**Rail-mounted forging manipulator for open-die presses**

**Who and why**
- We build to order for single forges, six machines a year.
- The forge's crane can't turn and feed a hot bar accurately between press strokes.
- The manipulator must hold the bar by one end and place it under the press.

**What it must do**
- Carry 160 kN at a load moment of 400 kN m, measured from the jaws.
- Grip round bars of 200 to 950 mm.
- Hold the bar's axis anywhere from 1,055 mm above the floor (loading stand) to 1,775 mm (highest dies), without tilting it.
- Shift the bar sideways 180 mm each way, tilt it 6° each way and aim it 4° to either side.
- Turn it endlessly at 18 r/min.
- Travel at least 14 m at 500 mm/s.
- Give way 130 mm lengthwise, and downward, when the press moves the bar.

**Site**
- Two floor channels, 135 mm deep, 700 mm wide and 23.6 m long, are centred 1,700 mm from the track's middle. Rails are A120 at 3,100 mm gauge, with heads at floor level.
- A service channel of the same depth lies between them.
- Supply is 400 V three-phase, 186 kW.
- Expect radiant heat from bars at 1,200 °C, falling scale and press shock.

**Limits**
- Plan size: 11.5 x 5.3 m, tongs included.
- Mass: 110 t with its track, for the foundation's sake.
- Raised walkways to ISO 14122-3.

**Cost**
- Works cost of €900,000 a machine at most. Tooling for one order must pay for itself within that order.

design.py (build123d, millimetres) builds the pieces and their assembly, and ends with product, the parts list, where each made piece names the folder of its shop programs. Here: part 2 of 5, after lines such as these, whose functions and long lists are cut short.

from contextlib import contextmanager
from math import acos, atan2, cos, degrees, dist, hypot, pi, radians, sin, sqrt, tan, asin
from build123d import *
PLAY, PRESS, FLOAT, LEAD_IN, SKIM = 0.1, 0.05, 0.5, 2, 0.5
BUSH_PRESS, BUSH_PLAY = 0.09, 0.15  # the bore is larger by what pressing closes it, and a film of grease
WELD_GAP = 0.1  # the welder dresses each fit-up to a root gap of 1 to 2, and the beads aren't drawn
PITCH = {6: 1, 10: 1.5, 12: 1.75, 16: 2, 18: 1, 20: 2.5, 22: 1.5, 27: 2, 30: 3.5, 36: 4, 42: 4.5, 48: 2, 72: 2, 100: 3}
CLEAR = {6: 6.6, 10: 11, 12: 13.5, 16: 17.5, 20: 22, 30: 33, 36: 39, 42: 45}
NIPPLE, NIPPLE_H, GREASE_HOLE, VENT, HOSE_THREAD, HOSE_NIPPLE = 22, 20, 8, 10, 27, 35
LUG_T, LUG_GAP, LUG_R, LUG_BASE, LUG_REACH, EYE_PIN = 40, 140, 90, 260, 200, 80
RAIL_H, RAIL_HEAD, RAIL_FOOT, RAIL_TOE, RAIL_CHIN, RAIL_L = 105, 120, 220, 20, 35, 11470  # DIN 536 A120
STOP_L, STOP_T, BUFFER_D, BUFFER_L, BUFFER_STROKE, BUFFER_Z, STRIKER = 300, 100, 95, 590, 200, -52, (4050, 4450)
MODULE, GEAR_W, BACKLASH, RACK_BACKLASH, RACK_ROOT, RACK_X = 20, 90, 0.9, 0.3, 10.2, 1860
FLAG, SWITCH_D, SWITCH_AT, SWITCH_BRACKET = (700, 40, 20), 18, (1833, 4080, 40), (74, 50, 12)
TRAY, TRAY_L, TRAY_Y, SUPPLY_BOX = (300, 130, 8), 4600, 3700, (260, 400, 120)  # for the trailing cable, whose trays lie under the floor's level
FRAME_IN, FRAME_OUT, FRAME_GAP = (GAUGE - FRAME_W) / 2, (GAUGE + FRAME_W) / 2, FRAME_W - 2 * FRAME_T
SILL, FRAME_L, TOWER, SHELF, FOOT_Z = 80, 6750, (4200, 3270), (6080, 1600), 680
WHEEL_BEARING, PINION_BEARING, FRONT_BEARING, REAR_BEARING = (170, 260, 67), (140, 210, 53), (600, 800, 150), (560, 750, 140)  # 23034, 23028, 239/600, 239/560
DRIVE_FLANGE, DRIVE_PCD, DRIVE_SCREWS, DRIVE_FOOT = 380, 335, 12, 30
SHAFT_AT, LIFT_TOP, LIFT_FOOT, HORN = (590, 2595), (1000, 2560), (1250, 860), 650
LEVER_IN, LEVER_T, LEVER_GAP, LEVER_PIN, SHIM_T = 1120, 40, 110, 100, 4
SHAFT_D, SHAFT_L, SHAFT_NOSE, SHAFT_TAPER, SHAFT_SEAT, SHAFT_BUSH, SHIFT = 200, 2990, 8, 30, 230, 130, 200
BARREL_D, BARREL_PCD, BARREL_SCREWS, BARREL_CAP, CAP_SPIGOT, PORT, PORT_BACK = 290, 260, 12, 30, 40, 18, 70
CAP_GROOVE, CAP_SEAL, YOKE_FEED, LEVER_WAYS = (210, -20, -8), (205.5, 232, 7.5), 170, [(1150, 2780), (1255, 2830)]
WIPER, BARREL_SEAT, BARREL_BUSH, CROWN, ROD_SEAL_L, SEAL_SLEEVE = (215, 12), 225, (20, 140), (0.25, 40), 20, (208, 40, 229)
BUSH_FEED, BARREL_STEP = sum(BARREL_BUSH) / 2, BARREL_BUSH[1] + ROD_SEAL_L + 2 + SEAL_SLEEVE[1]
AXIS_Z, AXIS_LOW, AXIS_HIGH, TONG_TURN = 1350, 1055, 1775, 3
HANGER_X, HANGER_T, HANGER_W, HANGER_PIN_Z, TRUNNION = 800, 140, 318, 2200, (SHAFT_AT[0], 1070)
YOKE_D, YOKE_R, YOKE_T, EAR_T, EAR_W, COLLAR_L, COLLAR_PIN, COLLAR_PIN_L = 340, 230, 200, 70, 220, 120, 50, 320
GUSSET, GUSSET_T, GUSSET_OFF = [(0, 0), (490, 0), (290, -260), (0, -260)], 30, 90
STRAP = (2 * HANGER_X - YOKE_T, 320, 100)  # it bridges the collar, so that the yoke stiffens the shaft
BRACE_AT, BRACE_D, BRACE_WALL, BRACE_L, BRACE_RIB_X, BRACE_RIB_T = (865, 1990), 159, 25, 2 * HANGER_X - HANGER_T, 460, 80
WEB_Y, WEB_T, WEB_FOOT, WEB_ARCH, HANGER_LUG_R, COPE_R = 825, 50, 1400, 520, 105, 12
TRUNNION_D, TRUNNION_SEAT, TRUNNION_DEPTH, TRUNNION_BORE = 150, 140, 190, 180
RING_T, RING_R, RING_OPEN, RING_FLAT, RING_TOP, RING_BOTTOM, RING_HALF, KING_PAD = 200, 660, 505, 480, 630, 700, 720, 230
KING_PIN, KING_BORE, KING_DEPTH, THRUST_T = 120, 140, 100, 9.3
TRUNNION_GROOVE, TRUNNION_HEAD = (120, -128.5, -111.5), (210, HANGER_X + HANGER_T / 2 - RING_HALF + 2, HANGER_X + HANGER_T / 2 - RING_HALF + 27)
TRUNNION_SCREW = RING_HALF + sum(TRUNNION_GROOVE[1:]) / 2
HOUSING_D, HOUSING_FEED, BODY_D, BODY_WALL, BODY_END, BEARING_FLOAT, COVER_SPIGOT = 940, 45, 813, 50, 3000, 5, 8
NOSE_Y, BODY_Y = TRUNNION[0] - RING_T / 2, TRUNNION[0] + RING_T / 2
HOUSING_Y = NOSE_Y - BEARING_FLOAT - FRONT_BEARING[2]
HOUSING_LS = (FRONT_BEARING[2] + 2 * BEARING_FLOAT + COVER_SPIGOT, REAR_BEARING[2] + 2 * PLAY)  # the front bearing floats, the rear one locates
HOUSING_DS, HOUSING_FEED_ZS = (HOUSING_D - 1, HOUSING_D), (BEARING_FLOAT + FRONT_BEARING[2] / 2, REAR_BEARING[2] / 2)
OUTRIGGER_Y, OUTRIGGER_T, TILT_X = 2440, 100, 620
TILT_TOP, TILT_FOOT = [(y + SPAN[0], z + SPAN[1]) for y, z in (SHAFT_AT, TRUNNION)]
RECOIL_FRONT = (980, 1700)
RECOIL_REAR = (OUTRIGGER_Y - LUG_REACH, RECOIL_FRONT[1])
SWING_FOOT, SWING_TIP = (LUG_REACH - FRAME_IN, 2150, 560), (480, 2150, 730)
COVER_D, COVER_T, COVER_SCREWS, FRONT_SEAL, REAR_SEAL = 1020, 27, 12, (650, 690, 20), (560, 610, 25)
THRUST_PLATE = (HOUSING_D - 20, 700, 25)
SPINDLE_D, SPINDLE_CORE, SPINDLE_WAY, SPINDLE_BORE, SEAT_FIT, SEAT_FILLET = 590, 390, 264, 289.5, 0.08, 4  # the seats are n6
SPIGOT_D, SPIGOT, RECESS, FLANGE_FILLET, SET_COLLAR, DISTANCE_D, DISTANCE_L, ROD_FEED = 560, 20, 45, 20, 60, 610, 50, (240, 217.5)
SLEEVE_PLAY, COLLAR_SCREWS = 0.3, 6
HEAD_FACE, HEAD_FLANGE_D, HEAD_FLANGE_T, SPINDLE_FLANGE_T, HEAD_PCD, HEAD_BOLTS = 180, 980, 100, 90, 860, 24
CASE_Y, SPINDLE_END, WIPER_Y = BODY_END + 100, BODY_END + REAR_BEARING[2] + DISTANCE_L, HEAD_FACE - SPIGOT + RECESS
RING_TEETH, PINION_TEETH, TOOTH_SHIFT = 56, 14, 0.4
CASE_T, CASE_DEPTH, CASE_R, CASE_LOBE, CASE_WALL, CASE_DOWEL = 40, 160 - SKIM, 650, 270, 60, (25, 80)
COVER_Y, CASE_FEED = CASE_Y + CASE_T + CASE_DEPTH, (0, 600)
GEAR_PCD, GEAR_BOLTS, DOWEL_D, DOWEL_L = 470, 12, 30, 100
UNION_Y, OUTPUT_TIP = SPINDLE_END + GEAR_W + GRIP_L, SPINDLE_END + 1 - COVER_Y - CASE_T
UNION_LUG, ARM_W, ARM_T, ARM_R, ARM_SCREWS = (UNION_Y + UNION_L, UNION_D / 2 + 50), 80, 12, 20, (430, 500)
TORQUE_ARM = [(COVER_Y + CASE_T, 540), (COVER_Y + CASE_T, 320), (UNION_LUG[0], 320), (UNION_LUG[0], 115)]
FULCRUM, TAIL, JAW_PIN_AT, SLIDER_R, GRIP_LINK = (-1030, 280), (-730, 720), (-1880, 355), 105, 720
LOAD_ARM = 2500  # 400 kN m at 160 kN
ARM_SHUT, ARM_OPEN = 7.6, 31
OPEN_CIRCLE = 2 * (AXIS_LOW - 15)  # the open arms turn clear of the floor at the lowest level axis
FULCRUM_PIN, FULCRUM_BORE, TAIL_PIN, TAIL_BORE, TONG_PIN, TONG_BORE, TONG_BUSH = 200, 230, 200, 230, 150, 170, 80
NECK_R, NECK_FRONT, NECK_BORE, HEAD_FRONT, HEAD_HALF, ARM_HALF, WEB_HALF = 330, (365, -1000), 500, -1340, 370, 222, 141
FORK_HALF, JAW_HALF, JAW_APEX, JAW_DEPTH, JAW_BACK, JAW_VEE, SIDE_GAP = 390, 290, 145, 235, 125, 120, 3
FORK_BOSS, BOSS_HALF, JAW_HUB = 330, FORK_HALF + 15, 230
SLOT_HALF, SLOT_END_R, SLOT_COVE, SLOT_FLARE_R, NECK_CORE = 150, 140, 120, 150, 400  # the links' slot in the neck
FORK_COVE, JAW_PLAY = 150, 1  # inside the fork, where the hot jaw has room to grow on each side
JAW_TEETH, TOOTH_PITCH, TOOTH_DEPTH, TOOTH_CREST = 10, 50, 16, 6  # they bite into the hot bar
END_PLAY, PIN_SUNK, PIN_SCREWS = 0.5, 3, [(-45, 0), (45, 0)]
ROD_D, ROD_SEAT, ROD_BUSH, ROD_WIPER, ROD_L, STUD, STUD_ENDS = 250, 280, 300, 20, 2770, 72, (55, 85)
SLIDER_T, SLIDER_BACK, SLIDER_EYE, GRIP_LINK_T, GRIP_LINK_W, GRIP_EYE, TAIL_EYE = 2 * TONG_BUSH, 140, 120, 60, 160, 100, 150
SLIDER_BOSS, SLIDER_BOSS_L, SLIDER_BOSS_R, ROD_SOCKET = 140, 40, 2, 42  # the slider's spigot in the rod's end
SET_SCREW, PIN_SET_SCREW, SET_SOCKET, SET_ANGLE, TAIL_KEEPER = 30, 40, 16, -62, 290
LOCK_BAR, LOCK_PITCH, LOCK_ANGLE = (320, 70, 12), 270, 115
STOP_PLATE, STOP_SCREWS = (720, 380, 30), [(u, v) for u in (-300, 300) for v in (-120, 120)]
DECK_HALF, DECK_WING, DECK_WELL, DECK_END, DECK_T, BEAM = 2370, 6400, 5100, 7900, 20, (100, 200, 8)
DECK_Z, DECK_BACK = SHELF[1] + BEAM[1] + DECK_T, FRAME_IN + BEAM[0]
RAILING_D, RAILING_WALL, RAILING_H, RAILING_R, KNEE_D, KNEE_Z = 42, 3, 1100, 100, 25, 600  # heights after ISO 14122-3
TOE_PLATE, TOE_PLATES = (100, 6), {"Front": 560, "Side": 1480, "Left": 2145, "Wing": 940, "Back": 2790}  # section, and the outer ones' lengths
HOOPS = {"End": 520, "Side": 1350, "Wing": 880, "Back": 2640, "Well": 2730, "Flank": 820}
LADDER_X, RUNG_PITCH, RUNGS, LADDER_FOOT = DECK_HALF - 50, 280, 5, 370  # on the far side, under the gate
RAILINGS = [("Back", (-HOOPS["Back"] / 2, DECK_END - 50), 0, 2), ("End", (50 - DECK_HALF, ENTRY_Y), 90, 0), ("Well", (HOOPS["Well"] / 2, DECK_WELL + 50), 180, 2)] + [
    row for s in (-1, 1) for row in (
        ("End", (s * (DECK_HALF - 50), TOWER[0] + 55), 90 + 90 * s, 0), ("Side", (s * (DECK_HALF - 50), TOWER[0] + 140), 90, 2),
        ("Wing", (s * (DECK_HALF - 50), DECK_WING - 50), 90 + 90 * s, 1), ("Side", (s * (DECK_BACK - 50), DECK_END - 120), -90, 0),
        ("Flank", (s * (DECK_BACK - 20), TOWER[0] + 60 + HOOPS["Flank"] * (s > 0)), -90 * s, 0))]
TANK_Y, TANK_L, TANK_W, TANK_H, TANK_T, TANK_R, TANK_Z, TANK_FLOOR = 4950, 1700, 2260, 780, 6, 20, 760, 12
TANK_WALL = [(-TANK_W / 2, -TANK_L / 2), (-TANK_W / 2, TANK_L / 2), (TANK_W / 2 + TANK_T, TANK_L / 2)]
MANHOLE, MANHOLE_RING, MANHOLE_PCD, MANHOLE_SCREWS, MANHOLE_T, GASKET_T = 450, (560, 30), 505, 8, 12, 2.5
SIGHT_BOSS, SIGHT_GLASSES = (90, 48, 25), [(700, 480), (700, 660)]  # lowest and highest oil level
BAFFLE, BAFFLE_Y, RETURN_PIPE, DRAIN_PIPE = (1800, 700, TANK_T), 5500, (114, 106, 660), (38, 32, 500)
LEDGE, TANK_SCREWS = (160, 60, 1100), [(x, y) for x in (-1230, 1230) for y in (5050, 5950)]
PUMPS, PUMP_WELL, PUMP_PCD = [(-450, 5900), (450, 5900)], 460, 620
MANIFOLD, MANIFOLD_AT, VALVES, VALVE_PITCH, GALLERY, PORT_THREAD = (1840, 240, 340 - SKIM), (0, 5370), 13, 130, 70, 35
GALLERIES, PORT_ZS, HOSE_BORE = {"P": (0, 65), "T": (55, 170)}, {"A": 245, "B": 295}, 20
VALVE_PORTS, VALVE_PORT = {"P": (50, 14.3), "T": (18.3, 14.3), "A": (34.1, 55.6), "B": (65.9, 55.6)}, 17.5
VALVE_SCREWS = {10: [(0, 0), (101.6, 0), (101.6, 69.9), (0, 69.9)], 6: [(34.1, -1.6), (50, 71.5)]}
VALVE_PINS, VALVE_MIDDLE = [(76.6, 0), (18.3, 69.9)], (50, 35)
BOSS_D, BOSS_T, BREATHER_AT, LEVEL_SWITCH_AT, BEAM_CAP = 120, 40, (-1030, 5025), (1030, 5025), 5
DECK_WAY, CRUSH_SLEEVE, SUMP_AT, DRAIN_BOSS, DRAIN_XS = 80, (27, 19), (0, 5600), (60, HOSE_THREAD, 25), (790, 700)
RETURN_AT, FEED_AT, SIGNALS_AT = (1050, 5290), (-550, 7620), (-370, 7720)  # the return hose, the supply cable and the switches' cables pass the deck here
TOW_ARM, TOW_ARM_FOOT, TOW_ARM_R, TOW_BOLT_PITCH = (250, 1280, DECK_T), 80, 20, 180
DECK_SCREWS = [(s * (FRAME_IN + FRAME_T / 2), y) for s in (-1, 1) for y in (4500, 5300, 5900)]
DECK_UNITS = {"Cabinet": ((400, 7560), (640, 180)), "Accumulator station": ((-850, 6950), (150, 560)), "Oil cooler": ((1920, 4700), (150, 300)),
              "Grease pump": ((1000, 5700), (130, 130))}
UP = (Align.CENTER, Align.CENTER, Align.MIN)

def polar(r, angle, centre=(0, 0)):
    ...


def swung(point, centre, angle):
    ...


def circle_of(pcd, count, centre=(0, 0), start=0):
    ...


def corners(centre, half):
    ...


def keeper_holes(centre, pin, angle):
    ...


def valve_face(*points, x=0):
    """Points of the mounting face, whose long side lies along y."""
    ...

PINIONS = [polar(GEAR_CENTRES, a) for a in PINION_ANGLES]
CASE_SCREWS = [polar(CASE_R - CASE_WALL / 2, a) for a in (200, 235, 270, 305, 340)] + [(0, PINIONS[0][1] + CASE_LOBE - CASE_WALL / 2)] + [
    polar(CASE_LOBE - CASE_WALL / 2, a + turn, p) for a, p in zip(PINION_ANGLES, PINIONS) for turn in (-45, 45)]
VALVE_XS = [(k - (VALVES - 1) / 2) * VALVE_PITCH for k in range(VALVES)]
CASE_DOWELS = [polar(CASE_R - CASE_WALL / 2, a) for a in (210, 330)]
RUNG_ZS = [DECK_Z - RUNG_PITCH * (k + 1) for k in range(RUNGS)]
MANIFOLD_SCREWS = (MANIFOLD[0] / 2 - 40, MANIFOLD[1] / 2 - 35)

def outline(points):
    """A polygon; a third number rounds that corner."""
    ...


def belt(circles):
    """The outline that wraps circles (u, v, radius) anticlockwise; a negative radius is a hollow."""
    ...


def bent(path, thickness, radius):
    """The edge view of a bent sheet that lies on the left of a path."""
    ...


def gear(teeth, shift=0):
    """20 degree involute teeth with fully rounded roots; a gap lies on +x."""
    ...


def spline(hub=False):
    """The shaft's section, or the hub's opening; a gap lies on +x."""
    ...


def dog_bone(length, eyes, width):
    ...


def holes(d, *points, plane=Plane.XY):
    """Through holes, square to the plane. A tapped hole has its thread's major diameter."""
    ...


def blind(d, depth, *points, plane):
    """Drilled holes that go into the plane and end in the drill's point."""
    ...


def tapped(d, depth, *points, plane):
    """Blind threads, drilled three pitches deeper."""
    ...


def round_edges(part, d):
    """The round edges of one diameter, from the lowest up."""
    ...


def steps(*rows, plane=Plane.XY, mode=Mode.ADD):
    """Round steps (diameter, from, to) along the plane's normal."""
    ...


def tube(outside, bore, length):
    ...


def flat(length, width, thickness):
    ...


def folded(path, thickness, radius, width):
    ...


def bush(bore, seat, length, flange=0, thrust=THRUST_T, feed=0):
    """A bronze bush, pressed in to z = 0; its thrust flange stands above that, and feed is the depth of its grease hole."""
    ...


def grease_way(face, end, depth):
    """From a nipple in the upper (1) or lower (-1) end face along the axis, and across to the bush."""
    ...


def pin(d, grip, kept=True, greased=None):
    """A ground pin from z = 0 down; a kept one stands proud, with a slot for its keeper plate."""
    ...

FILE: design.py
def make_barrel_bush():
    """The bore widens toward both ends, by more than the loaded shaft slopes; the nose seats on the barrel's cone."""
    (low, high), (rise, run) = BARREL_BUSH, CROWN
    bore, seat = (SHAFT_D + BUSH_PLAY) / 2, (BARREL_SEAT + BUSH_PRESS) / 2
    nose = low - (BARREL_SEAT - WIPER[0]) / 2 / tan(radians(59))
    with BuildPart() as part:
        revolve(Plane.XZ * outline([(bore + rise, nose), (WIPER[0] / 2, nose), (seat, low + PLAY), (seat, high), (bore + rise, high), (bore, high - run), (bore, nose + run)]), Axis.Z)
        steps((GREASE_HOLE, 0, BARREL_SEAT), plane=Plane((0, 0, BUSH_FEED), z_dir=(-1, 0, 0)), mode=Mode.SUBTRACT)
    return part.part


def make_seal_sleeve():
    """Pressed in up to the barrel's step, it closes the rod seal's groove; the oil pushes the seal the other way, against the bush."""
    bore, length, flange = SEAL_SLEEVE
    return bush(bore, BARREL_SEAT, length, flange)


def make_shift_cap():
    with BuildPart() as part:
        steps((BARREL_D, 0, BARREL_CAP), (SHAFT_SEAT - 2 * PLAY, -CAP_SPIGOT, 0))
        rims = part.edges().filter_by(GeomType.CIRCLE).sort_by(Axis.Z)
        chamfer([rims[0], rims[-1]], LEAD_IN)
        with Locations((0, 0, CAP_GROOVE[1])):
            add(tube(SHAFT_SEAT, CAP_GROOVE[0], CAP_GROOVE[2] - CAP_GROOVE[1]), mode=Mode.SUBTRACT)
        with Locations(*circle_of(BARREL_PCD, BARREL_SCREWS, start=180 / BARREL_SCREWS)):
            Hole(CLEAR[16] / 2)
        holes(20, (0, 0))
    return part.part


def make_cross_shaft():
    """Its ends are the plungers of the side shift, tapered to lead into the seals."""
    r, end = (SHAFT_D - PLAY) / 2, SHAFT_L / 2
    half = [(r, end - SHAFT_NOSE), (r - SHAFT_NOSE * tan(radians(SHAFT_TAPER)), end), (0, end)]
    with BuildPart() as part:
        revolve(Plane.XZ * outline(half + [(u, -v) for u, v in half[::-1]]), Axis.Z)
        holes(COLLAR_PIN, (0, 0), plane=Plane.YZ)
    return part.part


def make_shaft_bush():
    return bush(SHAFT_D, SHAFT_SEAT, SHAFT_BUSH)


def make_shaft_collar():
    with BuildPart() as part:
        Cylinder(YOKE_D / 2 - 5, COLLAR_L - 3 * FLOAT)
        Hole(SHAFT_D / 2)
        holes(COLLAR_PIN, (0, 0), plane=Plane.YZ)
    return part.part


# ======== Hangers
def make_yoke_tube():
    length = HANGER_X + EAR_W / 2 - COLLAR_L / 2
    with BuildPart() as part:
        add(tube(YOKE_D, SHAFT_SEAT, length))
        chamfer(round_edges(part, SHAFT_SEAT), 1)
        steps((NIPPLE, 0, YOKE_D), plane=Plane((0, 0, YOKE_FEED), z_dir=(1, 0, 0)), mode=Mode.SUBTRACT)
    return part.part


def make_yoke_head():
    tongue = YOKE_R - EAR_T
    with BuildPart() as part:
        with BuildSketch():
            Circle(YOKE_R)
            add(outline([(-YOKE_R, 0), (-YOKE_R, -170), (-tongue, -170), (-tongue, -260), (tongue, -260), (tongue, -170), (YOKE_R, -170), (YOKE_R, 0)]))
            with Locations((-tongue, -170), (tongue, -170)):
                Circle(6, mode=Mode.SUBTRACT)  # room for the ears' edges
        extrude(amount=YOKE_T)
        holes(YOKE_D + WELD_GAP, (0, 0))
    return part.part


def make_yoke_ear():
    with BuildPart() as part:
        with BuildSketch():
            Circle(EAR_W / 2)
            Rectangle(EAR_W, SHAFT_AT[1] - 170 - HANGER_PIN_Z, align=(Align.CENTER, Align.MIN))
        extrude(amount=EAR_T)
        holes(LEVER_PIN, (0, 0))
        holes(16, *keeper_holes((0, 0), LEVER_PIN, 90))
    return part.part


def make_yoke_gusset():
    with BuildPart() as part:
        extrude(outline(GUSSET), GUSSET_T)
    return part.part


def make_yoke_strap():
    with BuildPart() as part:
        Box(*STRAP, align=UP)
        holes(COLLAR_PIN, (0, 0))  # the collar's pin is driven out from here
    return part.part


def make_hanger():
    front, back, web, top = TRUNNION[0] - HANGER_W / 2, TRUNNION[0] + HANGER_W / 2, WEB_Y + WEB_T + 8, HANGER_PIN_Z + 120
    with BuildPart() as part:
        with BuildSketch():
            add(outline([(front, TRUNNION[1]), (back, TRUNNION[1]), (web, WEB_FOOT - 40, 100), (web, BRACE_AT[1] - 170, 60), (BRACE_AT[0] + 100, BRACE_AT[1] - 80, 60),
                         (BRACE_AT[0] + 100, BRACE_AT[1] + 95, 90), (back, BRACE_AT[1] + 95, 5), (back, top, 20), (front, top, 20)]))
            with Locations(TRUNNION):
                Circle(200)
        extrude(amount=HANGER_T)
        holes(TRUNNION_BORE, TRUNNION)
        holes(LEVER_PIN, (HANGER_PIN_Z, HANGER_T / 2), plane=Plane.YZ)
    return part.part


def make_hanger_pin():
    return pin(LEVER_PIN, 2 * YOKE_R)


def make_hanger_lug():
    with BuildPart() as part:
        extrude(belt([(RECOIL_FRONT[0] - 260, RECOIL_FRONT[1], HANGER_LUG_R), (*RECOIL_FRONT, HANGER_LUG_R)]), LUG_T)
        holes(EYE_PIN, RECOIL_FRONT)
        holes(16, *keeper_holes(RECOIL_FRONT, EYE_PIN, 180))
    return part.part


def make_hanger_brace():
    with BuildPart() as part:
        add(tube(BRACE_D, BRACE_D - 2 * BRACE_WALL, BRACE_L))
        steps((VENT, 0, BRACE_D), plane=Plane((0, 0, BRACE_L / 2), z_dir=(1, 0, 0)), mode=Mode.SUBTRACT)  # vent for welding
    return part.part


def make_hanger_web():
    """It arches over the carrier, behind the cardan ring, and stiffens the hangers against the side shift's force"""
    with BuildPart() as part:
        with BuildSketch():
            with Locations((0, WEB_FOOT - AXIS_Z)):
                Rectangle(BRACE_L, BRACE_AT[1] - BRACE_D / 2 - WEB_FOOT, align=(Align.CENTER, Align.MIN))
            Circle(WEB_ARCH, mode=Mode.SUBTRACT)
            with Locations(*[(s * BRACE_L / 2, RECOIL_FRONT[1] - AXIS_Z) for s in (-1, 1)]):
                Rectangle(2 * LUG_T + WELD_GAP, 2 * HANGER_LUG_R + WELD_GAP, mode=Mode.SUBTRACT)
                with GridLocations(2 * LUG_T, 2 * HANGER_LUG_R, 2, 2):
                    Circle(COPE_R, mode=Mode.SUBTRACT)
        extrude(amount=WEB_T)
    return part.part


def make_brace_rib():
    with BuildPart() as part:
        extrude(outline([(0, 150, 30), (-105, 150, 40), (-265, -25, 15), (-265, -60, 15), (0, -60)]), BRACE_RIB_T)
        holes(BRACE_D + WELD_GAP, (0, 0))
    return part.part


def make_trunnion_bush():
    return bush(TRUNNION_D, TRUNNION_BORE, HANGER_T - 2, flange=200)


def make_trunnion_pin():
    """A set screw in its groove keeps it in the cardan ring."""
    _, low, high = TRUNNION_GROOVE
    with BuildPart() as part:
        steps((TRUNNION_SEAT - PLAY, 5 - TRUNNION_DEPTH, low), TRUNNION_GROOVE, (TRUNNION_SEAT - PLAY, high, 0), (TRUNNION_D - PLAY, 0, TRUNNION_HEAD[1]), TRUNNION_HEAD)
        rims = [level.sort_by(SortBy.RADIUS)[-1] for level in part.edges().filter_by(GeomType.CIRCLE).group_by(Axis.Z)]
        chamfer([rims[0], *rims[3:]], 1)
        grease_way(TRUNNION_HEAD[2], 1, 95)
    return part.part


def make_cardan_ring():
    """The round front of the carrier's suspension."""
    drop = TRUNNION[1] - AXIS_Z
    with BuildPart() as part:
        with BuildSketch():
            Circle(RING_R)
            side = [(RING_HALF - 100, drop + 240), (RING_HALF, drop + 140, 40), (RING_HALF, drop - 150, 60), (260, -RING_BOTTOM, 150)]
            add(outline(side + [(-u, *rest) for u, *rest in side[::-1]]))
            split(bisect_by=Plane.XZ.offset(-RING_TOP))
        extrude(amount=RING_T)
        with BuildSketch() as opening:
            Circle(RING_OPEN)
            with GridLocations(0, 2 * RING_OPEN, 1, 2):  # ground pads for the king bushes' flanges
                Rectangle(KING_PAD, 2 * (RING_OPEN - RING_FLAT), mode=Mode.SUBTRACT)
            fillet([v for v in opening.vertices() if abs(v.Y) > RING_FLAT + 1], 5)
        extrude(amount=RING_T, mode=Mode.SUBTRACT)
        holes(KING_PIN, (0, RING_T / 2), plane=Plane.XZ)
        for s, reach in ((1, RING_TOP), (-1, RING_BOTTOM)):
            blind(TRUNNION_SEAT, TRUNNION_DEPTH, (0, 0), plane=Plane((s * RING_HALF, drop, RING_T / 2), z_dir=(s, 0, 0)))
            steps((16, RING_T / 2, RING_T), plane=Plane((s * TRUNNION_SCREW, drop, 0)), mode=Mode.SUBTRACT)
            tapped(16, 35, *keeper_holes((0, 0), KING_PIN, 0), plane=Plane((0, s * reach, RING_T / 2), (1, 0, 0), (0, s, 0)))
    return part.part


def make_upper_king_pin():
    return pin(KING_PIN, RING_TOP - HOUSING_D / 2 + KING_DEPTH, greased="Upper king pin")


def make_lower_king_pin():
    return pin(KING_PIN, RING_BOTTOM - HOUSING_D / 2 + KING_DEPTH, greased="Lower king pin")


def make_king_bush():
    return bush(KING_PIN, KING_BORE, KING_DEPTH, flange=195)


def make_eye_pin():
    return pin(EYE_PIN, LUG_GAP + 2 * LUG_T)


# ======== Carrier
def bearing_housing(outside, seat, length, feed):
    """Both seats are ground in line, and faced, once the carrier is welded and stress-relieved."""
    with BuildPart() as part:
        add(tube(outside, seat, length))  # G7, so that the outer ring slides
        chamfer(round_edges(part, seat)[-1], LEAD_IN)
        tapped(20, 60, *circle_of(HEAD_PCD, COVER_SCREWS), plane=Plane.XY.offset(length))
        steps((NIPPLE, 0, HOUSING_D), plane=Plane((0, 0, feed), z_dir=(*polar(1, HOUSING_FEED), 0)), mode=Mode.SUBTRACT)
    return part.part


def make_front_bearing_housing():
    return bearing_housing(HOUSING_DS[0], FRONT_BEARING[1], HOUSING_LS[0], HOUSING_FEED_ZS[0])


def make_bearing_housing():
    return bearing_housing(HOUSING_DS[1], REAR_BEARING[1], HOUSING_LS[1], HOUSING_FEED_ZS[1])


def make_carrier_nose():
    with BuildPart() as part:
        with BuildSketch():
            Circle(HOUSING_D / 2 - 10)
            Rectangle(KING_PAD, HOUSING_D)
        extrude(amount=RING_T)
        holes(BODY_D - 2 * BODY_WALL, (0, 0))
        holes(KING_BORE, (0, RING_T / 2), plane=Plane.XZ)
    return part.part


def make_carrier_tube():
    return tube(BODY_D, BODY_D - 2 * BODY_WALL, BODY_END - BODY_Y)


def make_outrigger():
    high, low = RECOIL_REAR[1] - AXIS_Z, TILT_FOOT[1] - AXIS_Z
    side = [(260, -500, 200), (TILT_X + 150, low - 190, 40), (HANGER_X + 140, high - 170, 60), (HANGER_X + 140, high + 170, 30)]
    with BuildPart() as part:
        extrude(outline(side + [(-u, v, r) for u, v, r in side[::-1]]), OUTRIGGER_T)
        holes(BODY_D + WELD_GAP, (0, 0))
    return part.part


def make_swing_lug():
    """It is hollow on the side of the rod, which swivels out of the fork's plane"""
    eye = (SWING_TIP[0], SWING_TIP[2] - AXIS_Z)
    with BuildPart() as part:
        extrude(belt([(*eye, LUG_R), (100, 0, 280), (eye[0] - 200, eye[1], -100)]), LUG_T)
        holes(BODY_D + WELD_GAP, (0, 0))
        holes(EYE_PIN, eye)
        holes(16, *keeper_holes(eye, EYE_PIN, 90))
    return part.part


def make_bearing_cover():
    """Its spigot centres the seal in the bearing's seat."""
    with BuildPart() as part:
        steps((COVER_D, 0, COVER_T), (FRONT_BEARING[1] - PLAY, COVER_T, COVER_T + COVER_SPIGOT))
        Hole(FRONT_SEAL[1] / 2)
        holes(CLEAR[20], *circle_of(HEAD_PCD, COVER_SCREWS))
    return part.part


def make_thrust_plate():
    with BuildPart() as part:
        add(tube(*THRUST_PLATE))
        holes(CLEAR[20], *circle_of(HEAD_PCD, COVER_SCREWS))
    return part.part


def case_outline(inset=0):
    return belt([(0, 0, CASE_R - inset), *[(*p, CASE_LOBE - inset) for p in PINIONS]])


def make_gear_case_wall():
    with BuildPart() as part:
        extrude(case_outline(), CASE_T)
        holes(HOUSING_D + WELD_GAP, (0, 0))
    return part.part


def make_gear_case_rim():
    with BuildPart() as part:
        extrude(case_outline(), CASE_DEPTH)
        extrude(case_outline(CASE_WALL), CASE_DEPTH, mode=Mode.SUBTRACT)
        tapped(20, 45, *CASE_SCREWS, plane=Plane.XY.offset(CASE_DEPTH))
        blind(CASE_DOWEL[0], CASE_DOWEL[1] - CASE_T + 5, *CASE_DOWELS, plane=Plane.XY.offset(CASE_DEPTH))
    return part.part


def make_gear_case_cover():
    with BuildPart() as part:
        extrude(case_outline(), CASE_T)
        holes(REAR_SEAL[1], (0, 0))
        holes(CLEAR[20], *CASE_SCREWS)
        holes(CASE_DOWEL[0], *CASE_DOWELS)  # they centre seal and pinions on the bearings' axis
        holes(16, *[(0, r) for r in ARM_SCREWS])
        holes(48, CASE_FEED)  # the teeth are seen and greased here
        for centre in PINIONS:
            holes(PINION_BEARING[1], centre)
            holes(20, *circle_of(DRIVE_PCD, DRIVE_SCREWS, centre, 180 / DRIVE_SCREWS))
    return part.part


def make_torque_arm():
    with BuildPart() as part:
        extrude(bent(TORQUE_ARM, ARM_T, ARM_R), ARM_W)
        holes(CLEAR[16], *[(r, ARM_W / 2) for r in (UNION_LUG[1], *ARM_SCREWS)], plane=Plane.YZ.offset(UNION_Y))
    return part.part


# ======== Spindle
def spindle_sections():
    """The outside's two ground stretches and the cored inside, as (radius, y) from the front."""
    nose, back, collar = HEAD_FACE - SPIGOT, HEAD_FACE + SPINDLE_FLANGE_T, HOUSING_Y + FRONT_BEARING[2] + SET_COLLAR
    spigot, land, front, rear = SPIGOT_D / 2, FRONT_SEAL[0] / 2, (FRONT_BEARING[0] + SEAT_FIT) / 2, (REAR_BEARING[0] + SEAT_FIT) / 2
    head = [(spigot - LEAD_IN, nose), (spigot, nose + LEAD_IN), (spigot, HEAD_FACE), (HEAD_FLANGE_D / 2, HEAD_FACE), (HEAD_FLANGE_D / 2, back), (land, back, FLANGE_FILLET),
            (land, HOUSING_Y - 8), (land - 3, HOUSING_Y), (front, HOUSING_Y, SEAT_FILLET), (front, collar), (SPINDLE_D / 2, collar + 20)]
    tail = [(SPINDLE_D / 2, BODY_END), (rear, BODY_END, SEAT_FILLET), (rear, SPINDLE_END - 8), (rear - LEAD_IN, SPINDLE_END)]
    core = [(NECK_BORE / 2, nose), (NECK_BORE / 2, WIPER_Y, 8), (SPINDLE_WAY / 2, WIPER_Y), (SPINDLE_WAY / 2, collar, 20), (SPINDLE_CORE / 2, collar + 250, 100),
            (SPINDLE_CORE / 2, BODY_END - 150, 100), (SPINDLE_WAY / 2, BODY_END + 100), (SPINDLE_WAY / 2, SPINDLE_END)]
    return head, tail, core


def spindle_blank():
    head, tail, core = spindle_sections()
    with BuildPart() as part:
        revolve(Plane.XZ * outline(head + tail + core[::-1]), Axis.Z)
    return part.part


def make_spindle():
    end, (feed, angle) = Plane.XY.offset(SPINDLE_END), ROD_FEED
    rim = Plane((*polar(HEAD_FLANGE_D / 2, angle), feed), z_dir=(*polar(1, angle), 0))
    with BuildPart() as part:
        add(spindle_blank())
        blind(ROD_SEAT, ROD_WIPER + ROD_BUSH, (0, 0), plane=-Plane.XY.offset(WIPER_Y))
        blind(SPINDLE_BORE, SPINDLE_END - BODY_END, (0, 0), plane=end)
        holes(42, *circle_of(HEAD_PCD, HEAD_BOLTS))
        tapped(36, 70, *circle_of(GEAR_PCD, GEAR_BOLTS, start=15), plane=end)
        blind(DOWEL_D, DOWEL_L / 2 + 5, *circle_of(GEAR_PCD, 2), plane=end)
        blind(HOSE_THREAD - PITCH[HOSE_THREAD], (HEAD_FLANGE_D - ROD_SEAT) / 2 - 2, (0, 0), plane=rim)  # grease for the rod bush
        tapped(HOSE_THREAD, 15, (0, 0), plane=rim)
    return part.part


def make_distance_sleeve():
    """Ground to length at assembly, so that the ring gear seats on it and on the spindle together."""
    return tube(DISTANCE_D, REAR_BEARING[0] + SLEEVE_PLAY, DISTANCE_L)


def make_set_collar():
    """It keeps the floating bearing's shrunk inner ring from walking off its shoulder"""
    with BuildPart() as part:
        add(tube(FRONT_SEAL[0], FRONT_BEARING[0] + SLEEVE_PLAY, SET_COLLAR))
        with Locations((0, 0, SET_COLLAR / 2)), PolarLocations(0, COLLAR_SCREWS // 2, angular_range=180):
            Cylinder(16 / 2, 2 * FRONT_SEAL[0], rotation=(0, 90, 0), mode=Mode.SUBTRACT)
    return part.part


def make_ring_gear():
    with BuildPart() as part:
        extrude(gear(RING_TEETH, -TOOTH_SHIFT), GEAR_W)
        holes(SPINDLE_BORE, (0, 0))
        holes(CLEAR[36], *circle_of(GEAR_PCD, GEAR_BOLTS, start=15))
        holes(DOWEL_D, *circle_of(GEAR_PCD, 2))
    return part.part


def make_rotation_pinion():
    with BuildPart() as part:
        extrude(gear(PINION_TEETH, TOOTH_SHIFT), GEAR_W)
        extrude(spline(hub=True), GEAR_W, mode=Mode.SUBTRACT)
    return part.part


# ======== Tongs
def make_grip_rod():
    with BuildPart() as part:
        Cylinder((ROD_D - PLAY) / 2, ROD_L, align=UP)
        tapped(100, 130, (0, 0), plane=Plane.XY.offset(ROD_L))
        steps((SLIDER_BOSS, 0, ROD_SOCKET), mode=Mode.SUBTRACT)
        chamfer(round_edges(part, SLIDER_BOSS)[0], SLIDER_BOSS_R)
        fillet(round_edges(part, SLIDER_BOSS)[-1], SLIDER_BOSS_R)
        tapped(STUD, STUD_ENDS[1] + 5, (0, 0), plane=-Plane.XY.offset(ROD_SOCKET))
    return part.part


def make_rod_bush():
    return bush(ROD_D, ROD_SEAT, ROD_BUSH, feed=ROD_FEED[0] - WIPER_Y - ROD_WIPER)

def make_slider():
    """The rod grips by pushing on its back, and takes the links' side force through the spigot; the stud only pulls the tongs open."""
    reach, back = SLIDER_R + SLIDER_EYE, Plane((SLIDER_BACK, 0, SLIDER_T / 2), z_dir=(1, 0, 0))
    with BuildPart() as part:
        extrude(outline([(SLIDER_BACK, -reach, 60), (SLIDER_BACK, reach, 60), (-SLIDER_EYE, reach, 110), (-SLIDER_EYE, -reach, 110)]), SLIDER_T)
        holes(TONG_BORE, (0, SLIDER_R), (0, -SLIDER_R))
        chamfer(round_edges(part, TONG_BORE), 1)
        steps((SLIDER_BOSS - PLAY, 0, SLIDER_BOSS_L), plane=back)
        fillet(round_edges(part, SLIDER_BOSS - PLAY).sort_by(Axis.X)[0], SLIDER_BOSS_R)
        chamfer(round_edges(part, SLIDER_BOSS - PLAY).sort_by(Axis.X)[-1], LEAD_IN)
        tapped(STUD, STUD_ENDS[0] + 5, (0, 0), plane=back.offset(SLIDER_BOSS_L))
    return part.part


def make_grip_link():
    with BuildPart() as part:
        extrude(dog_bone(GRIP_LINK, (GRIP_EYE, TAIL_EYE), GRIP_LINK_W), GRIP_LINK_T)
        holes(TONG_PIN, (0, 0))
        holes(TAIL_BORE, (GRIP_LINK, 0))
        chamfer(round_edges(part, TONG_PIN) + round_edges(part, TAIL_BORE), 1)
        steps((16, 0, GRIP_EYE + 1), plane=Plane((0, 0, GRIP_LINK_T / 2), z_dir=(*polar(1, SET_ANGLE), 0)), mode=Mode.SUBTRACT)
    return part.part


def make_slider_pin():
    """A set screw of each link stands in a socket of the pin."""
    length = 2 * (WEB_HALF - END_PLAY)
    with BuildPart() as part:
        add(pin(TONG_PIN, length, kept=False))
        blind(CLEAR[16], SET_SOCKET, (0, -GRIP_LINK_T / 2), (0, GRIP_LINK_T / 2 - length), plane=Plane.YZ.offset(TONG_PIN / 2))
        tapped(16, 20, (0, 0), plane=Plane.XY)  # for a puller
    return part.part


def make_tail_pin():
    return pin(TAIL_PIN, 2 * ARM_HALF)


def make_tail_spacer():
    """It keeps the links apart and their bushes in."""
    return tube(TAIL_BORE + 20, TAIL_PIN + 0.3, SLIDER_T)


def screwed_pin(d, half, greased=None):
    """One end is screwed to its bar; the other stays short of the cast face."""
    with BuildPart() as part:
        add(pin(d, 2 * half - PIN_SUNK, kept=False, greased=greased))
        tapped(16, 35, *PIN_SCREWS, plane=Plane.XY)
    return part.part


def make_fulcrum_pin():
    return screwed_pin(FULCRUM_PIN, HEAD_HALF, greased="Fulcrum pin")


def make_jaw_pin():
    return screwed_pin(TONG_PIN, BOSS_HALF)


def make_fulcrum_bush():
    return bush(FULCRUM_PIN, FULCRUM_BORE, 160, flange=260, thrust=SIDE_GAP - END_PLAY)


def make_lock_bar():
    with BuildPart() as part:
        with BuildSketch():
            RectangleRounded(*LOCK_BAR[:2], 10)
        extrude(amount=LOCK_BAR[2])
        holes(CLEAR[16], *circle_of(LOCK_PITCH, 2))
        holes(40, (0, 0))
    return part.part


def make_pin_bar():
    with BuildPart() as part:
        add(make_lock_bar())
        holes(CLEAR[16], *PIN_SCREWS)
    return part.part


def head_skin():
    """Flange, flaring neck and the cheeks, which have draft from the parting at x = 0."""
    face = HEAD_FACE - HEAD_FLANGE_T
    lobes = [(-720, 140, 60), (-1040, 350, 195), (HEAD_FRONT + 100, 230, 110)]
    with BuildPart() as part:
        revolve(outline([(0, HEAD_FACE), (HEAD_FLANGE_D / 2, HEAD_FACE), (HEAD_FLANGE_D / 2, face, 10), (NECK_R, face, 35), NECK_FRONT, (0, NECK_FRONT[1])]), Axis.Y)
        extrude(Plane.YZ * belt(lobes + [(y, -z, r) for y, z, r in lobes[::-1]]), HEAD_HALF, both=True, taper=1.2)
        split(bisect_by=Plane.ZX.offset(HEAD_FRONT))
    return part.part


def head_room():
    """The slot for slider and links flares into the gap between the cheeks, which a wall ties at the front."""
    wall, out, half = HEAD_FRONT + 90, HEAD_FRONT - 100, ARM_HALF + SIDE_GAP
    side = [(half, -700), (half, -560, SLOT_FLARE_R), (SLOT_HALF, -300, SLOT_FLARE_R), (SLOT_HALF, 40, SLOT_END_R)]
    with BuildPart() as part:
        extrude(Plane.YZ * outline([(240, -200), (240, 200), (-570, 725), (-570, -725)]), SLOT_HALF, both=True)
        fillet([edge for edge in part.edges() if -500 < edge.center().Y < 0], SLOT_COVE)
        with BuildSketch(Plane.XZ.offset(-HEAD_FACE)):
            Circle(NECK_BORE / 2)
            Rectangle(2 * SLOT_HALF, HEAD_FLANGE_D, mode=Mode.INTERSECT)
        extrude(amount=400)
        steps((NECK_CORE, -600, HEAD_FACE), plane=Plane.ZX)  # it hollows the side walls to an even thickness
        extrude(outline(side + [(-x, *rest) for x, *rest in side[::-1]]), 650, both=True)
        gap = [(-690, 650), (out, 650), (out, 130), (wall, 130, 40)]
        extrude(Plane.YZ * outline(gap + [(y, -z, *r) for y, z, *r in gap[::-1]]), half, both=True)
    return part.part


def make_tong_head():
    fulcrums = [FULCRUM, (FULCRUM[0], -FULCRUM[1])]
    with BuildPart() as part:
        add(head_skin())
        add(head_room(), mode=Mode.SUBTRACT)
        steps((SPIGOT_D + PLAY, HEAD_FACE - SPIGOT - 5, HEAD_FACE), plane=Plane.ZX, mode=Mode.SUBTRACT)
        holes(FULCRUM_PIN, *fulcrums, plane=Plane.YZ)
        with Locations(Plane.XZ.offset(-HEAD_FACE)), Locations(*circle_of(HEAD_PCD, HEAD_BOLTS)):
            Cylinder(CLEAR[42] / 2, HEAD_FLANGE_T, align=UP, mode=Mode.SUBTRACT)
        for s in (-1, 1):
            screws = [(y, k * z) for y, z in circle_of(LOCK_PITCH, 2, FULCRUM, LOCK_ANGLE) for k in (-1, 1)]
            tapped(16, 35, *screws, plane=Plane((s * HEAD_HALF, 0, 0), (0, 1, 0), (s, 0, 0)))
        tapped(20, 40, *STOP_SCREWS, plane=Plane.XZ.offset(-HEAD_FRONT))
    return part.part


def flared(narrow, wide, start, end, end_r=75):
    """A plan that is narrow behind start and wide ahead of end."""
    side = [(narrow, 0), (narrow, start, 75), (wide, end, end_r), (wide, -2400)]
    return outline(side + [(-x, *rest) for x, *rest in side[::-1]])


def arm_skin():
    """The fork's outer corners are relieved to the circle in which the open arms turn."""
    profile = [(*TAIL, 165), (-1700, 530, 145), (-1975, 500, 65), (-2085, 375, 45), (*JAW_PIN_AT, 175), (-1480, 130, -220), (*FULCRUM, 185)]
    with BuildPart() as part:
        extrude(Plane.YZ * belt(profile), FORK_HALF + 10, both=True, taper=1.2)
        extrude(flared(ARM_HALF, FORK_HALF, -1370, -1500), 1000, both=True, mode=Mode.INTERSECT)
        for s in (-1, 1):
            with Locations(Plane((s * FORK_HALF, *JAW_PIN_AT), z_dir=(s, 0, 0))):
                Cone(FORK_BOSS / 2, FORK_BOSS / 2 - 4, BOSS_HALF - FORK_HALF, align=UP)
        open_axis = Plane((0, *swung((0, 0), FULCRUM, ARM_OPEN)), (0, *polar(-1, ARM_OPEN + 90)), (0, *polar(-1, ARM_OPEN)))
        steps((OPEN_CIRCLE, 0, LOAD_ARM), plane=open_axis, mode=Mode.INTERSECT)
    return part.part


def arm_room():
    """The channel under the back, open for the links and the jaw, round the fulcrum's hub."""
    with BuildPart() as part:
        extrude(Plane.YZ * outline([(-450, 0), (-450, 1000), (-890, 1000), (-890, 755, 40), (-1700, 580, 110), (-1880, 510, 110), (-2250, 510), (-2250, 0)]), FORK_HALF, both=True)
        extrude(flared(WEB_HALF, JAW_HALF + JAW_PLAY, -1440, -1520, FORK_COVE), 1100, both=True, mode=Mode.INTERSECT)
        holes(330, FULCRUM, plane=Plane.YZ)
    return part.part


def make_tong_arm():
    with BuildPart() as part:
        add(arm_skin())
        add(arm_room(), mode=Mode.SUBTRACT)
        holes(FULCRUM_BORE, FULCRUM, plane=Plane.YZ)
        holes(TAIL_PIN, TAIL, plane=Plane.YZ)
        holes(TONG_PIN, JAW_PIN_AT, plane=Plane.YZ)
        tapped(16, 35, *keeper_holes(TAIL, TAIL_PIN, TAIL_KEEPER), plane=Plane.YZ.offset(ARM_HALF))
        for s in (-1, 1):
            screws = [(y, s * z) for y, z in circle_of(LOCK_PITCH, 2, JAW_PIN_AT, LOCK_ANGLE)]
            tapped(16, 35, *screws, plane=Plane((s * BOSS_HALF, 0, 0), (0, 1, 0), (s, 0, 0)))
    return part.part


def jaw_skin():
    """Parted at the pin's height."""
    half, lip = JAW_HALF - 6, (JAW_DEPTH - JAW_APEX) * tan(radians(JAW_VEE / 2))
    side = [(0, 25 - JAW_APEX), (16, 25 - JAW_APEX, 8), (22, -JAW_APEX - 22 / tan(radians(JAW_VEE / 2))), (lip, -JAW_DEPTH, 10), (lip + 45, -JAW_DEPTH, 10),
            (half - 5, -160, 20), (half, 0), (half - 55, 25, 20), (half - 62, JAW_BACK, 15)]
    with BuildPart() as part:
        extrude(Plane.XZ * outline(side[1:] + [(-x, *rest) for x, *rest in side[:0:-1]]), JAW_HALF + 10, both=True)
        ends = [(8 - JAW_HALF, -JAW_DEPTH - 10), (JAW_HALF - 8, -JAW_DEPTH - 10), (JAW_HALF, 0), (150, JAW_BACK + 10), (5 - JAW_HALF, JAW_BACK + 10), (-JAW_HALF, 0)]
        extrude(Plane.YZ * outline(ends), JAW_HALF, both=True, mode=Mode.INTERSECT)
        steps((JAW_HUB, -JAW_HALF, JAW_HALF), plane=Plane.YZ)
        mouth = (TOOTH_PITCH - TOOTH_CREST) / 2
        groove = outline([(-mouth, -JAW_APEX - 5), (-mouth, -JAW_APEX), (-6, TOOTH_DEPTH - JAW_APEX, 6), (6, TOOTH_DEPTH - JAW_APEX, 6), (mouth, -JAW_APEX), (mouth, -JAW_APEX - 5)])
        for s in (-1, 1):
            with BuildSketch(Plane.YZ), GridLocations(TOOTH_PITCH, 0, JAW_TEETH, 1):
                add(groove)
            extrude(amount=JAW_HALF, dir=(s * tan(radians(JAW_VEE / 2)), 0, -1), mode=Mode.SUBTRACT)
    return part.part


def jaw_room():
    """The pocket in the back; its floor follows the vee"""
    with BuildPart() as part:
        extrude(Plane.XZ * outline([(0, -65), (180, -165, 40), (180, JAW_BACK + 100), (-180, JAW_BACK + 100), (-180, -165, 40)]), 205, both=True)
    return part.part


def make_jaw():
    with BuildPart() as part:
        add(jaw_skin())
        add(jaw_room(), mode=Mode.SUBTRACT)
        holes(TONG_BORE, (0, 0), plane=Plane.YZ)
    return part.part


def make_stop_plate():
    with BuildPart() as part:
        with BuildSketch():
            RectangleRounded(*STOP_PLATE[:2], 20)
        extrude(amount=STOP_PLATE[2])
        holes(CLEAR[20], *STOP_SCREWS)
    return part.part


# ======== Deck, railings and tank
def beam(length):
    width, height, wall = BEAM
    with BuildPart() as part:
        with BuildSketch():
            RectangleRounded(width, height, 2 * wall)
            RectangleRounded(width - 2 * wall, height - 2 * wall, wall, mode=Mode.SUBTRACT)
        extrude(amount=length)
    return part.part


def make_long_beam():
    start = TOWER[0] + BEAM[0]
    with BuildPart() as part:
        add(beam(DECK_END - start))
        holes(CRUSH_SLEEVE[0] + WELD_GAP, *[(x - FRAME_IN - BEAM[0] / 2, y - start) for x, y in DECK_SCREWS if x > 0], plane=Plane.XZ)
    return part.part


def make_crush_sleeve():
    return tube(*CRUSH_SLEEVE, BEAM[1])


def make_cross_beam():
    return beam(2 * FRAME_IN)


def make_front_beam():
    return beam(DECK_HALF - FRAME_IN)


def make_wing_beam():
    return beam(DECK_HALF - DECK_BACK)


def make_edge_beam():
    return beam(DECK_WING - TOWER[0] - 2 * BEAM[0])


def make_beam_cap():
    with BuildPart() as part:
        with BuildSketch():
            RectangleRounded(BEAM[0] - 6, BEAM[1] - 6, 13)
        extrude(amount=BEAM_CAP)
    return part.part


def make_deck_plate():
    side = [(FRAME_IN, DECK_WELL), (FRAME_IN, TOWER[0] + 5), (DECK_HALF, TOWER[0] + 5, 20), (DECK_HALF, DECK_WING, 20), (DECK_BACK, DECK_WING), (DECK_BACK, DECK_END, 20)]
    with BuildPart() as part:
        extrude(outline(side + [(-x, *rest) for x, *rest in side[::-1]]), DECK_T)
        holes(PUMP_WELL, *PUMPS)
        holes(RAILING_D + WELD_GAP, *[polar(HOOPS[kind] * k / (posts + 1), angle, start) for kind, start, angle, posts in RAILINGS for k in range(posts + 2)])
        holes(DECK_WAY, RETURN_AT, FEED_AT, SIGNALS_AT)
        holes(CLEAR[16], *DECK_SCREWS, *corners(MANIFOLD_AT, MANIFOLD_SCREWS))
        holes(16, *[p for centre in PUMPS for p in circle_of(PUMP_PCD, 4, centre, 45)], *[p for unit in DECK_UNITS.values() for p in corners(*unit)])
    return part.part


def make_tow_arm():
    """It hangs from the deck's rear beam, and pulls and pushes the trailing cable's upper run."""
    width, length, thickness = TOW_ARM
    with BuildPart() as part:
        with BuildSketch(), Locations((0, -TOW_ARM_FOOT)):
            RectangleRounded(width, length, TOW_ARM_R, align=(Align.CENTER, Align.MIN))
        extrude(amount=thickness)
        holes(DECK_WAY, (0, 0))
        holes(CLEAR[16], *circle_of(TOW_BOLT_PITCH, 2))  # for the drag chain's end bracket
    return part.part


def hoop(span):
    with BuildPart() as part:
        with BuildLine(Plane.XZ) as path:
            FilletPolyline((0, -DECK_T), (0, RAILING_H), (span, RAILING_H), (span, -DECK_T), radius=RAILING_R)
        with BuildSketch(Plane.XY.offset(-DECK_T)):
            Circle(RAILING_D / 2)
            Circle(RAILING_D / 2 - RAILING_WALL, mode=Mode.SUBTRACT)
        sweep(path=path.line)
    return part.part


def knee_rail(span):
    with BuildPart() as part:
        steps((KNEE_D, 10, span - 10))
        holes(RAILING_D + WELD_GAP, (0, 0), (0, span), plane=Plane.YZ)  # notched to the hoop's legs
    return part.part


def make_end_hoop():
    return hoop(HOOPS["End"])


def make_side_hoop():
    return hoop(HOOPS["Side"])


def make_wing_hoop():
    return hoop(HOOPS["Wing"])


def make_back_hoop():
    return hoop(HOOPS["Back"])


def make_well_hoop():
    return hoop(HOOPS["Well"])


def make_flank_hoop():
    return hoop(HOOPS["Flank"])


def make_end_knee_rail():
    return knee_rail(HOOPS["End"])


def make_side_knee_rail():
    return knee_rail(HOOPS["Side"])


def make_wing_knee_rail():
    return knee_rail(HOOPS["Wing"])


def make_back_knee_rail():
    return knee_rail(HOOPS["Back"])


def make_well_knee_rail():
    return knee_rail(HOOPS["Well"])


def make_flank_knee_rail():
    return knee_rail(HOOPS["Flank"])


def make_well_toe_plate():
    return flat(HOOPS["Well"], *TOE_PLATE)


def make_flank_toe_plate():
    return flat(HOOPS["Flank"], *TOE_PLATE)


def make_front_toe_plate():
    return flat(TOE_PLATES["Front"], *TOE_PLATE)


def make_side_toe_plate():
    return flat(TOE_PLATES["Side"], *TOE_PLATE)


def make_left_toe_plate():
    return flat(TOE_PLATES["Left"], *TOE_PLATE)


def make_wing_toe_plate():
    return flat(TOE_PLATES["Wing"], *TOE_PLATE)


def make_back_toe_plate():
    return flat(TOE_PLATES["Back"], *TOE_PLATE)


def make_railing_post():
    with BuildPart() as part:
        steps((RAILING_D, -DECK_T, RAILING_H - 8))
        Hole(RAILING_D / 2 - RAILING_WALL)
        holes(RAILING_D + WELD_GAP, (0, RAILING_H), plane=Plane.YZ)
        holes(KNEE_D + WELD_GAP, (0, KNEE_Z), plane=Plane.YZ)
    return part.part


def make_ladder_stile():
    with BuildPart() as part:
        steps((RAILING_D, LADDER_FOOT, SHELF[1]))
        steps((RAILING_D - 4 * RAILING_WALL, LADDER_FOOT, SHELF[1]), mode=Mode.SUBTRACT)
        holes(KNEE_D + WELD_GAP, *[(0, z) for z in RUNG_ZS], plane=Plane.XZ)
    return part.part


def make_ladder_rung():
    with BuildPart() as part:
        steps((KNEE_D, -RAILING_D / 2 - 4, HOOPS["End"] + RAILING_D / 2 + 4))
    return part.part


def make_tank_ledge():
    with BuildPart() as part:
        Box(LEDGE[0], LEDGE[2], LEDGE[1], align=UP)
        holes(16, *[(FRAME_IN - LEDGE[0] / 2 - x, y - TANK_Y - LEDGE[2] / 2) for x, y in TANK_SCREWS if x > 0])
    return part.part


def make_tank_floor():
    with BuildPart() as part:
        with Locations((0, TANK_Y + TANK_L / 2)):
            Box(2 * FRAME_IN - 60, TANK_L + 50, TANK_FLOOR, align=UP)
        holes(CLEAR[16], *TANK_SCREWS)
        holes(GALLERY, SUMP_AT)
    return part.part


def make_tank_wall():
    """Two of these make the four walls; each has a cleaning opening, on its side of the baffle."""
    long_side = Plane.XZ.offset(-TANK_L / 2)
    with BuildPart() as part:
        add(folded(TANK_WALL, TANK_T, TANK_R, TANK_H))
        holes(MANHOLE, (0, TANK_H / 2), plane=long_side)
        holes(SIGHT_BOSS[1], *SIGHT_GLASSES, plane=long_side)
    return part.part


def make_manhole_ring():
    with BuildPart() as part:
        add(tube(MANHOLE_RING[0], MANHOLE, MANHOLE_RING[1]))
        holes(16, *circle_of(MANHOLE_PCD, MANHOLE_SCREWS))
    return part.part


def make_cleaning_cover():
    with BuildPart() as part:
        Cylinder(MANHOLE_RING[0] / 2, MANHOLE_T, align=UP)
        holes(CLEAR[16], *circle_of(MANHOLE_PCD, MANHOLE_SCREWS))
    return part.part


def make_sight_boss():
    return tube(*SIGHT_BOSS)


def make_tank_baffle():
    return flat(*BAFFLE)


def make_return_pipe():
    """It ends well under the lowest oil level, cut at 45 degrees toward the wall."""
    with BuildPart() as part:
        add(tube(*RETURN_PIPE))
        split(bisect_by=Plane((0, 0, RETURN_PIPE[0] / 2 + 3), z_dir=(-1, 0, 1)))
    return part.part


def make_drain_pipe():
    return tube(*DRAIN_PIPE)


def make_tank_lid():
    with BuildPart() as part:
        with Locations((0, TANK_Y + TANK_L / 2)):
            Box(TANK_W + 50, TANK_L + 50, TANK_T, align=UP)
        holes(PUMP_WELL - 10, *PUMPS)
        holes(GALLERY, RETURN_AT, BREATHER_AT, LEVEL_SWITCH_AT)
        holes(DRAIN_PIPE[0] + WELD_GAP, *[(s * x, BREATHER_AT[1]) for s in (-1, 1) for x in DRAIN_XS])
    return part.part


def make_drain_boss():
    return tube(*DRAIN_BOSS)


def make_tank_boss():
    return tube(BOSS_D, 72, BOSS_T)


def valve_passages():
    """Each port of each valve, with the depth at which it meets its gallery or its hose's drilling."""
    levels = PORT_ZS | {"P": GALLERIES["P"][1] + GALLERY / 2 + 5, "T": GALLERIES["T"][1]}  # P meets its gallery's crown, T its flank
    return {port: ([valve_face(point, x=x)[0] for x in VALVE_XS], MANIFOLD[2] - levels[port] + VALVE_PORT / 2) for port, point in VALVE_PORTS.items()}


def make_manifold():
    """The valves seal on its ground top. P and T go down to two galleries; A and B come out in the front face."""
    top, front = Plane.XY.offset(MANIFOLD[2]), Plane.XZ.offset(MANIFOLD[1] / 2)
    with BuildPart() as part:
        Box(*MANIFOLD, align=UP)
        holes(GALLERY, *GALLERIES.values(), plane=Plane.YZ)
        for s in (-1, 1):
            tapped(72, PORT_THREAD, *[(y, s * z) for y, z in GALLERIES.values()], plane=Plane((s * MANIFOLD[0] / 2, 0, 0), (0, 1, 0), (s, 0, 0)))
        for port, (points, depth) in valve_passages().items():
            blind(VALVE_PORT, depth, *points, plane=top)
            if port in PORT_ZS:
                mouths = [(x, PORT_ZS[port]) for x, _ in points]
                blind(HOSE_BORE, MANIFOLD[1] / 2 + points[0][1] + 3, *mouths, plane=front)
                tapped(HOSE_THREAD, 20, *mouths, plane=front)
        for d, points in VALVE_SCREWS.items():
            tapped(d, 20, *[p for x in VALVE_XS for p in valve_face(*points, x=x)], plane=top)
        blind(4, 8, *[p for x in VALVE_XS for p in valve_face(*VALVE_PINS, x=x)], plane=top)
        tapped(16, 35, *corners((0, 0), MANIFOLD_SCREWS), plane=-Plane.XY)
    return part.part


# ======== Bought parts
HEXAGON = {16: (24, 10), 18: (24, 4), 20: (30, 12.5), 22: (27, 8), 27: (32, 12), 30: (46, 18.7), 42: (65, 26), 48: (55, 20), 72: (85, 25)}


def make_bolt(d, length):
    with BuildPart() as part:
        with BuildSketch():
            RegularPolygon(HEXAGON[d][0] / 2, 6, major_radius=False)
        extrude(amount=HEXAGON[d][1])
        steps((d, -length, 0))
    return part.part


def make_hose_adapter():
    with BuildPart() as part:
        add(make_bolt(72, 30))
        Hole(50 / 2)
    return part.part


def make_breather():
    with BuildPart() as part:
        steps((72, -30, 0), (85, 0, 30), (110, 30, 130))
        fillet(part.edges().sort_by(Axis.Z)[-1], 15)
    return part.part


def make_socket_screw(d, length, head=True):
    with BuildPart() as part:
        steps((d, -length, 0), *[(1.5 * d + (d <= 10), 0, d)] * head)
        with BuildSketch(Plane.XY.offset(d * head)):
            RegularPolygon({6: 5, 10: 8, 16: 14, 20: 17, 36: 27}[d] / 2 if head else d / 4, 6, major_radius=False)
        extrude(amount=-d / 2, mode=Mode.SUBTRACT)
    return part.part


def make_dowel(d, length):
    """Drawn at its nominal size; it is m6 in a hole reamed to H7, and goes in with retaining compound"""
    with BuildPart() as part:
        Cylinder(d / 2, length, align=UP)
        chamfer(part.edges().filter_by(GeomType.CIRCLE), d / 10)
    return part.part


def make_grease_nipple(d=NIPPLE):
    with BuildPart() as part:
        add(make_bolt(d, 10))
        steps((16, 0, NIPPLE_H))
    return part.part


def make_hose_nipple():
    with BuildPart() as part:
        add(make_bolt(HOSE_THREAD, 16))
        steps((30, 0, HOSE_NIPPLE))
        Hole(PORT / 2)
    return part.part


def make_grommet(hole, plate, bore):
    with BuildPart() as part:
        steps((hole + 20, 0, 6), (hole, -plate, 0), (hole + 6, -plate - 6, -plate))
        Hole(bore / 2)
    return part.part


def make_stud():
    with BuildPart() as part:
        steps((STUD, -STUD_ENDS[0], STUD_ENDS[1]))
    return part.part


def make_limit_switch():
    """Its face lies level with the rail's head; a lock nut keeps it there."""
    with BuildPart() as part:
        add(make_bolt(SWITCH_D, SWITCH_AT[2]))
        steps((SWITCH_D - 2, 0, 35))
    return part.part


def make_level_switch():
    with BuildPart() as part:
        add(make_bolt(72, 30))
        steps((60, 0, 80), (14, -450, 0), (44, -370, -320))
    return part.part


def make_sight_glass():
    with BuildPart() as part:
        add(make_bolt(48, 20))
        steps((40, 16, 20), mode=Mode.SUBTRACT)
    return part.part


def make_cover_gasket():
    """Drawn at its free thickness of 3."""
    with BuildPart() as part:
        add(tube(MANHOLE_RING[0], MANHOLE, 3))
        holes(CLEAR[16], *circle_of(MANHOLE_PCD, MANHOLE_SCREWS))
    return part.part


def make_gate():
    """It hangs on the post at the origin and opens inward; drawn shut, as one piece"""
    post, reach = RAILING_D / 2, HOOPS["End"] + 100
    with BuildPart() as part:
        with BuildLine(Plane.XZ) as path:
            FilletPolyline((post + 20, KNEE_Z), (reach, KNEE_Z), (reach, RAILING_H - 10), (post + 20, RAILING_H - 10), radius=60)
        with BuildSketch(Plane((post + 20, 0, KNEE_Z), z_dir=(1, 0, 0))):
            Circle(KNEE_D / 2)
        sweep(path=path.line)
        with Locations((post, 0, KNEE_Z - 30)):
            Box(50, 40, RAILING_H - KNEE_Z + 40, align=(Align.MIN, Align.CENTER, Align.MIN))
    return part.part


def make_gas_spring():
    with BuildPart() as part:
        revolve(Plane.XZ * outline([(0, 20), (87.5, 20, 58), (87.5, 265, 68), (16, 265), (16, 290), (0, 290)]), Axis.Z)
        add(make_bolt(48, 25))
    return part.part


def make_bearing_ring(size, outer):
    bore, outside, width = size
    middle, gap = (bore + outside) / 2, PLAY * outer
    with BuildPart() as part:
        if outer:
            steps((outside, 0, width))
        steps((middle + gap, 0, width), (middle + 16 + gap, 10 - gap, width - 10 + gap), mode=Mode.SUBTRACT if outer else Mode.ADD)
        Hole(bore / 2)
        chamfer(round_edges(part, outside if outer else bore), 5 if bore > 500 else 2)
    return part.part


def make_seal(bore, outside, width):
    """A plain ring; lips, springs and the oversize of a shaft seal's case are left off"""
    return tube(outside, bore, width)


def make_rail():
    side = [(RAIL_FOOT / 2, -RAIL_H), (RAIL_FOOT / 2, RAIL_TOE - RAIL_H), (80, RAIL_TOE - RAIL_H), (36, -70), (36, -RAIL_CHIN - 10), (RAIL_HEAD / 2, -RAIL_CHIN), (RAIL_HEAD / 2, 0, 10)]
    with BuildPart() as part:
        extrude(outline(side + [(-x, *rest) for x, *rest in side[::-1]]), RAIL_L)
    return part.part


def make_supply_box():
    with BuildPart() as part:
        Box(*SUPPLY_BOX, align=UP)
        fillet(part.edges().filter_by(Axis.Z), 12)
    return part.part


def make_rail_clip():
    with BuildPart() as part:
        extrude(Plane.XZ * outline([(0, 0), (50, 0), (50, 25), (25, 42), (-25, 36), (-25, RAIL_TOE), (0, RAIL_TOE)]), 60, both=True)
    return part.part


def make_buffer():
    """Drawn at rest, with its rod out, as one piece"""
    with BuildPart() as part:
        body = BUFFER_L - BUFFER_STROKE - 20
        steps((48, -60, 0), (BUFFER_D, 0, body), (50, body, BUFFER_L - 20), (65, BUFFER_L - 20, BUFFER_L))
    return part.part
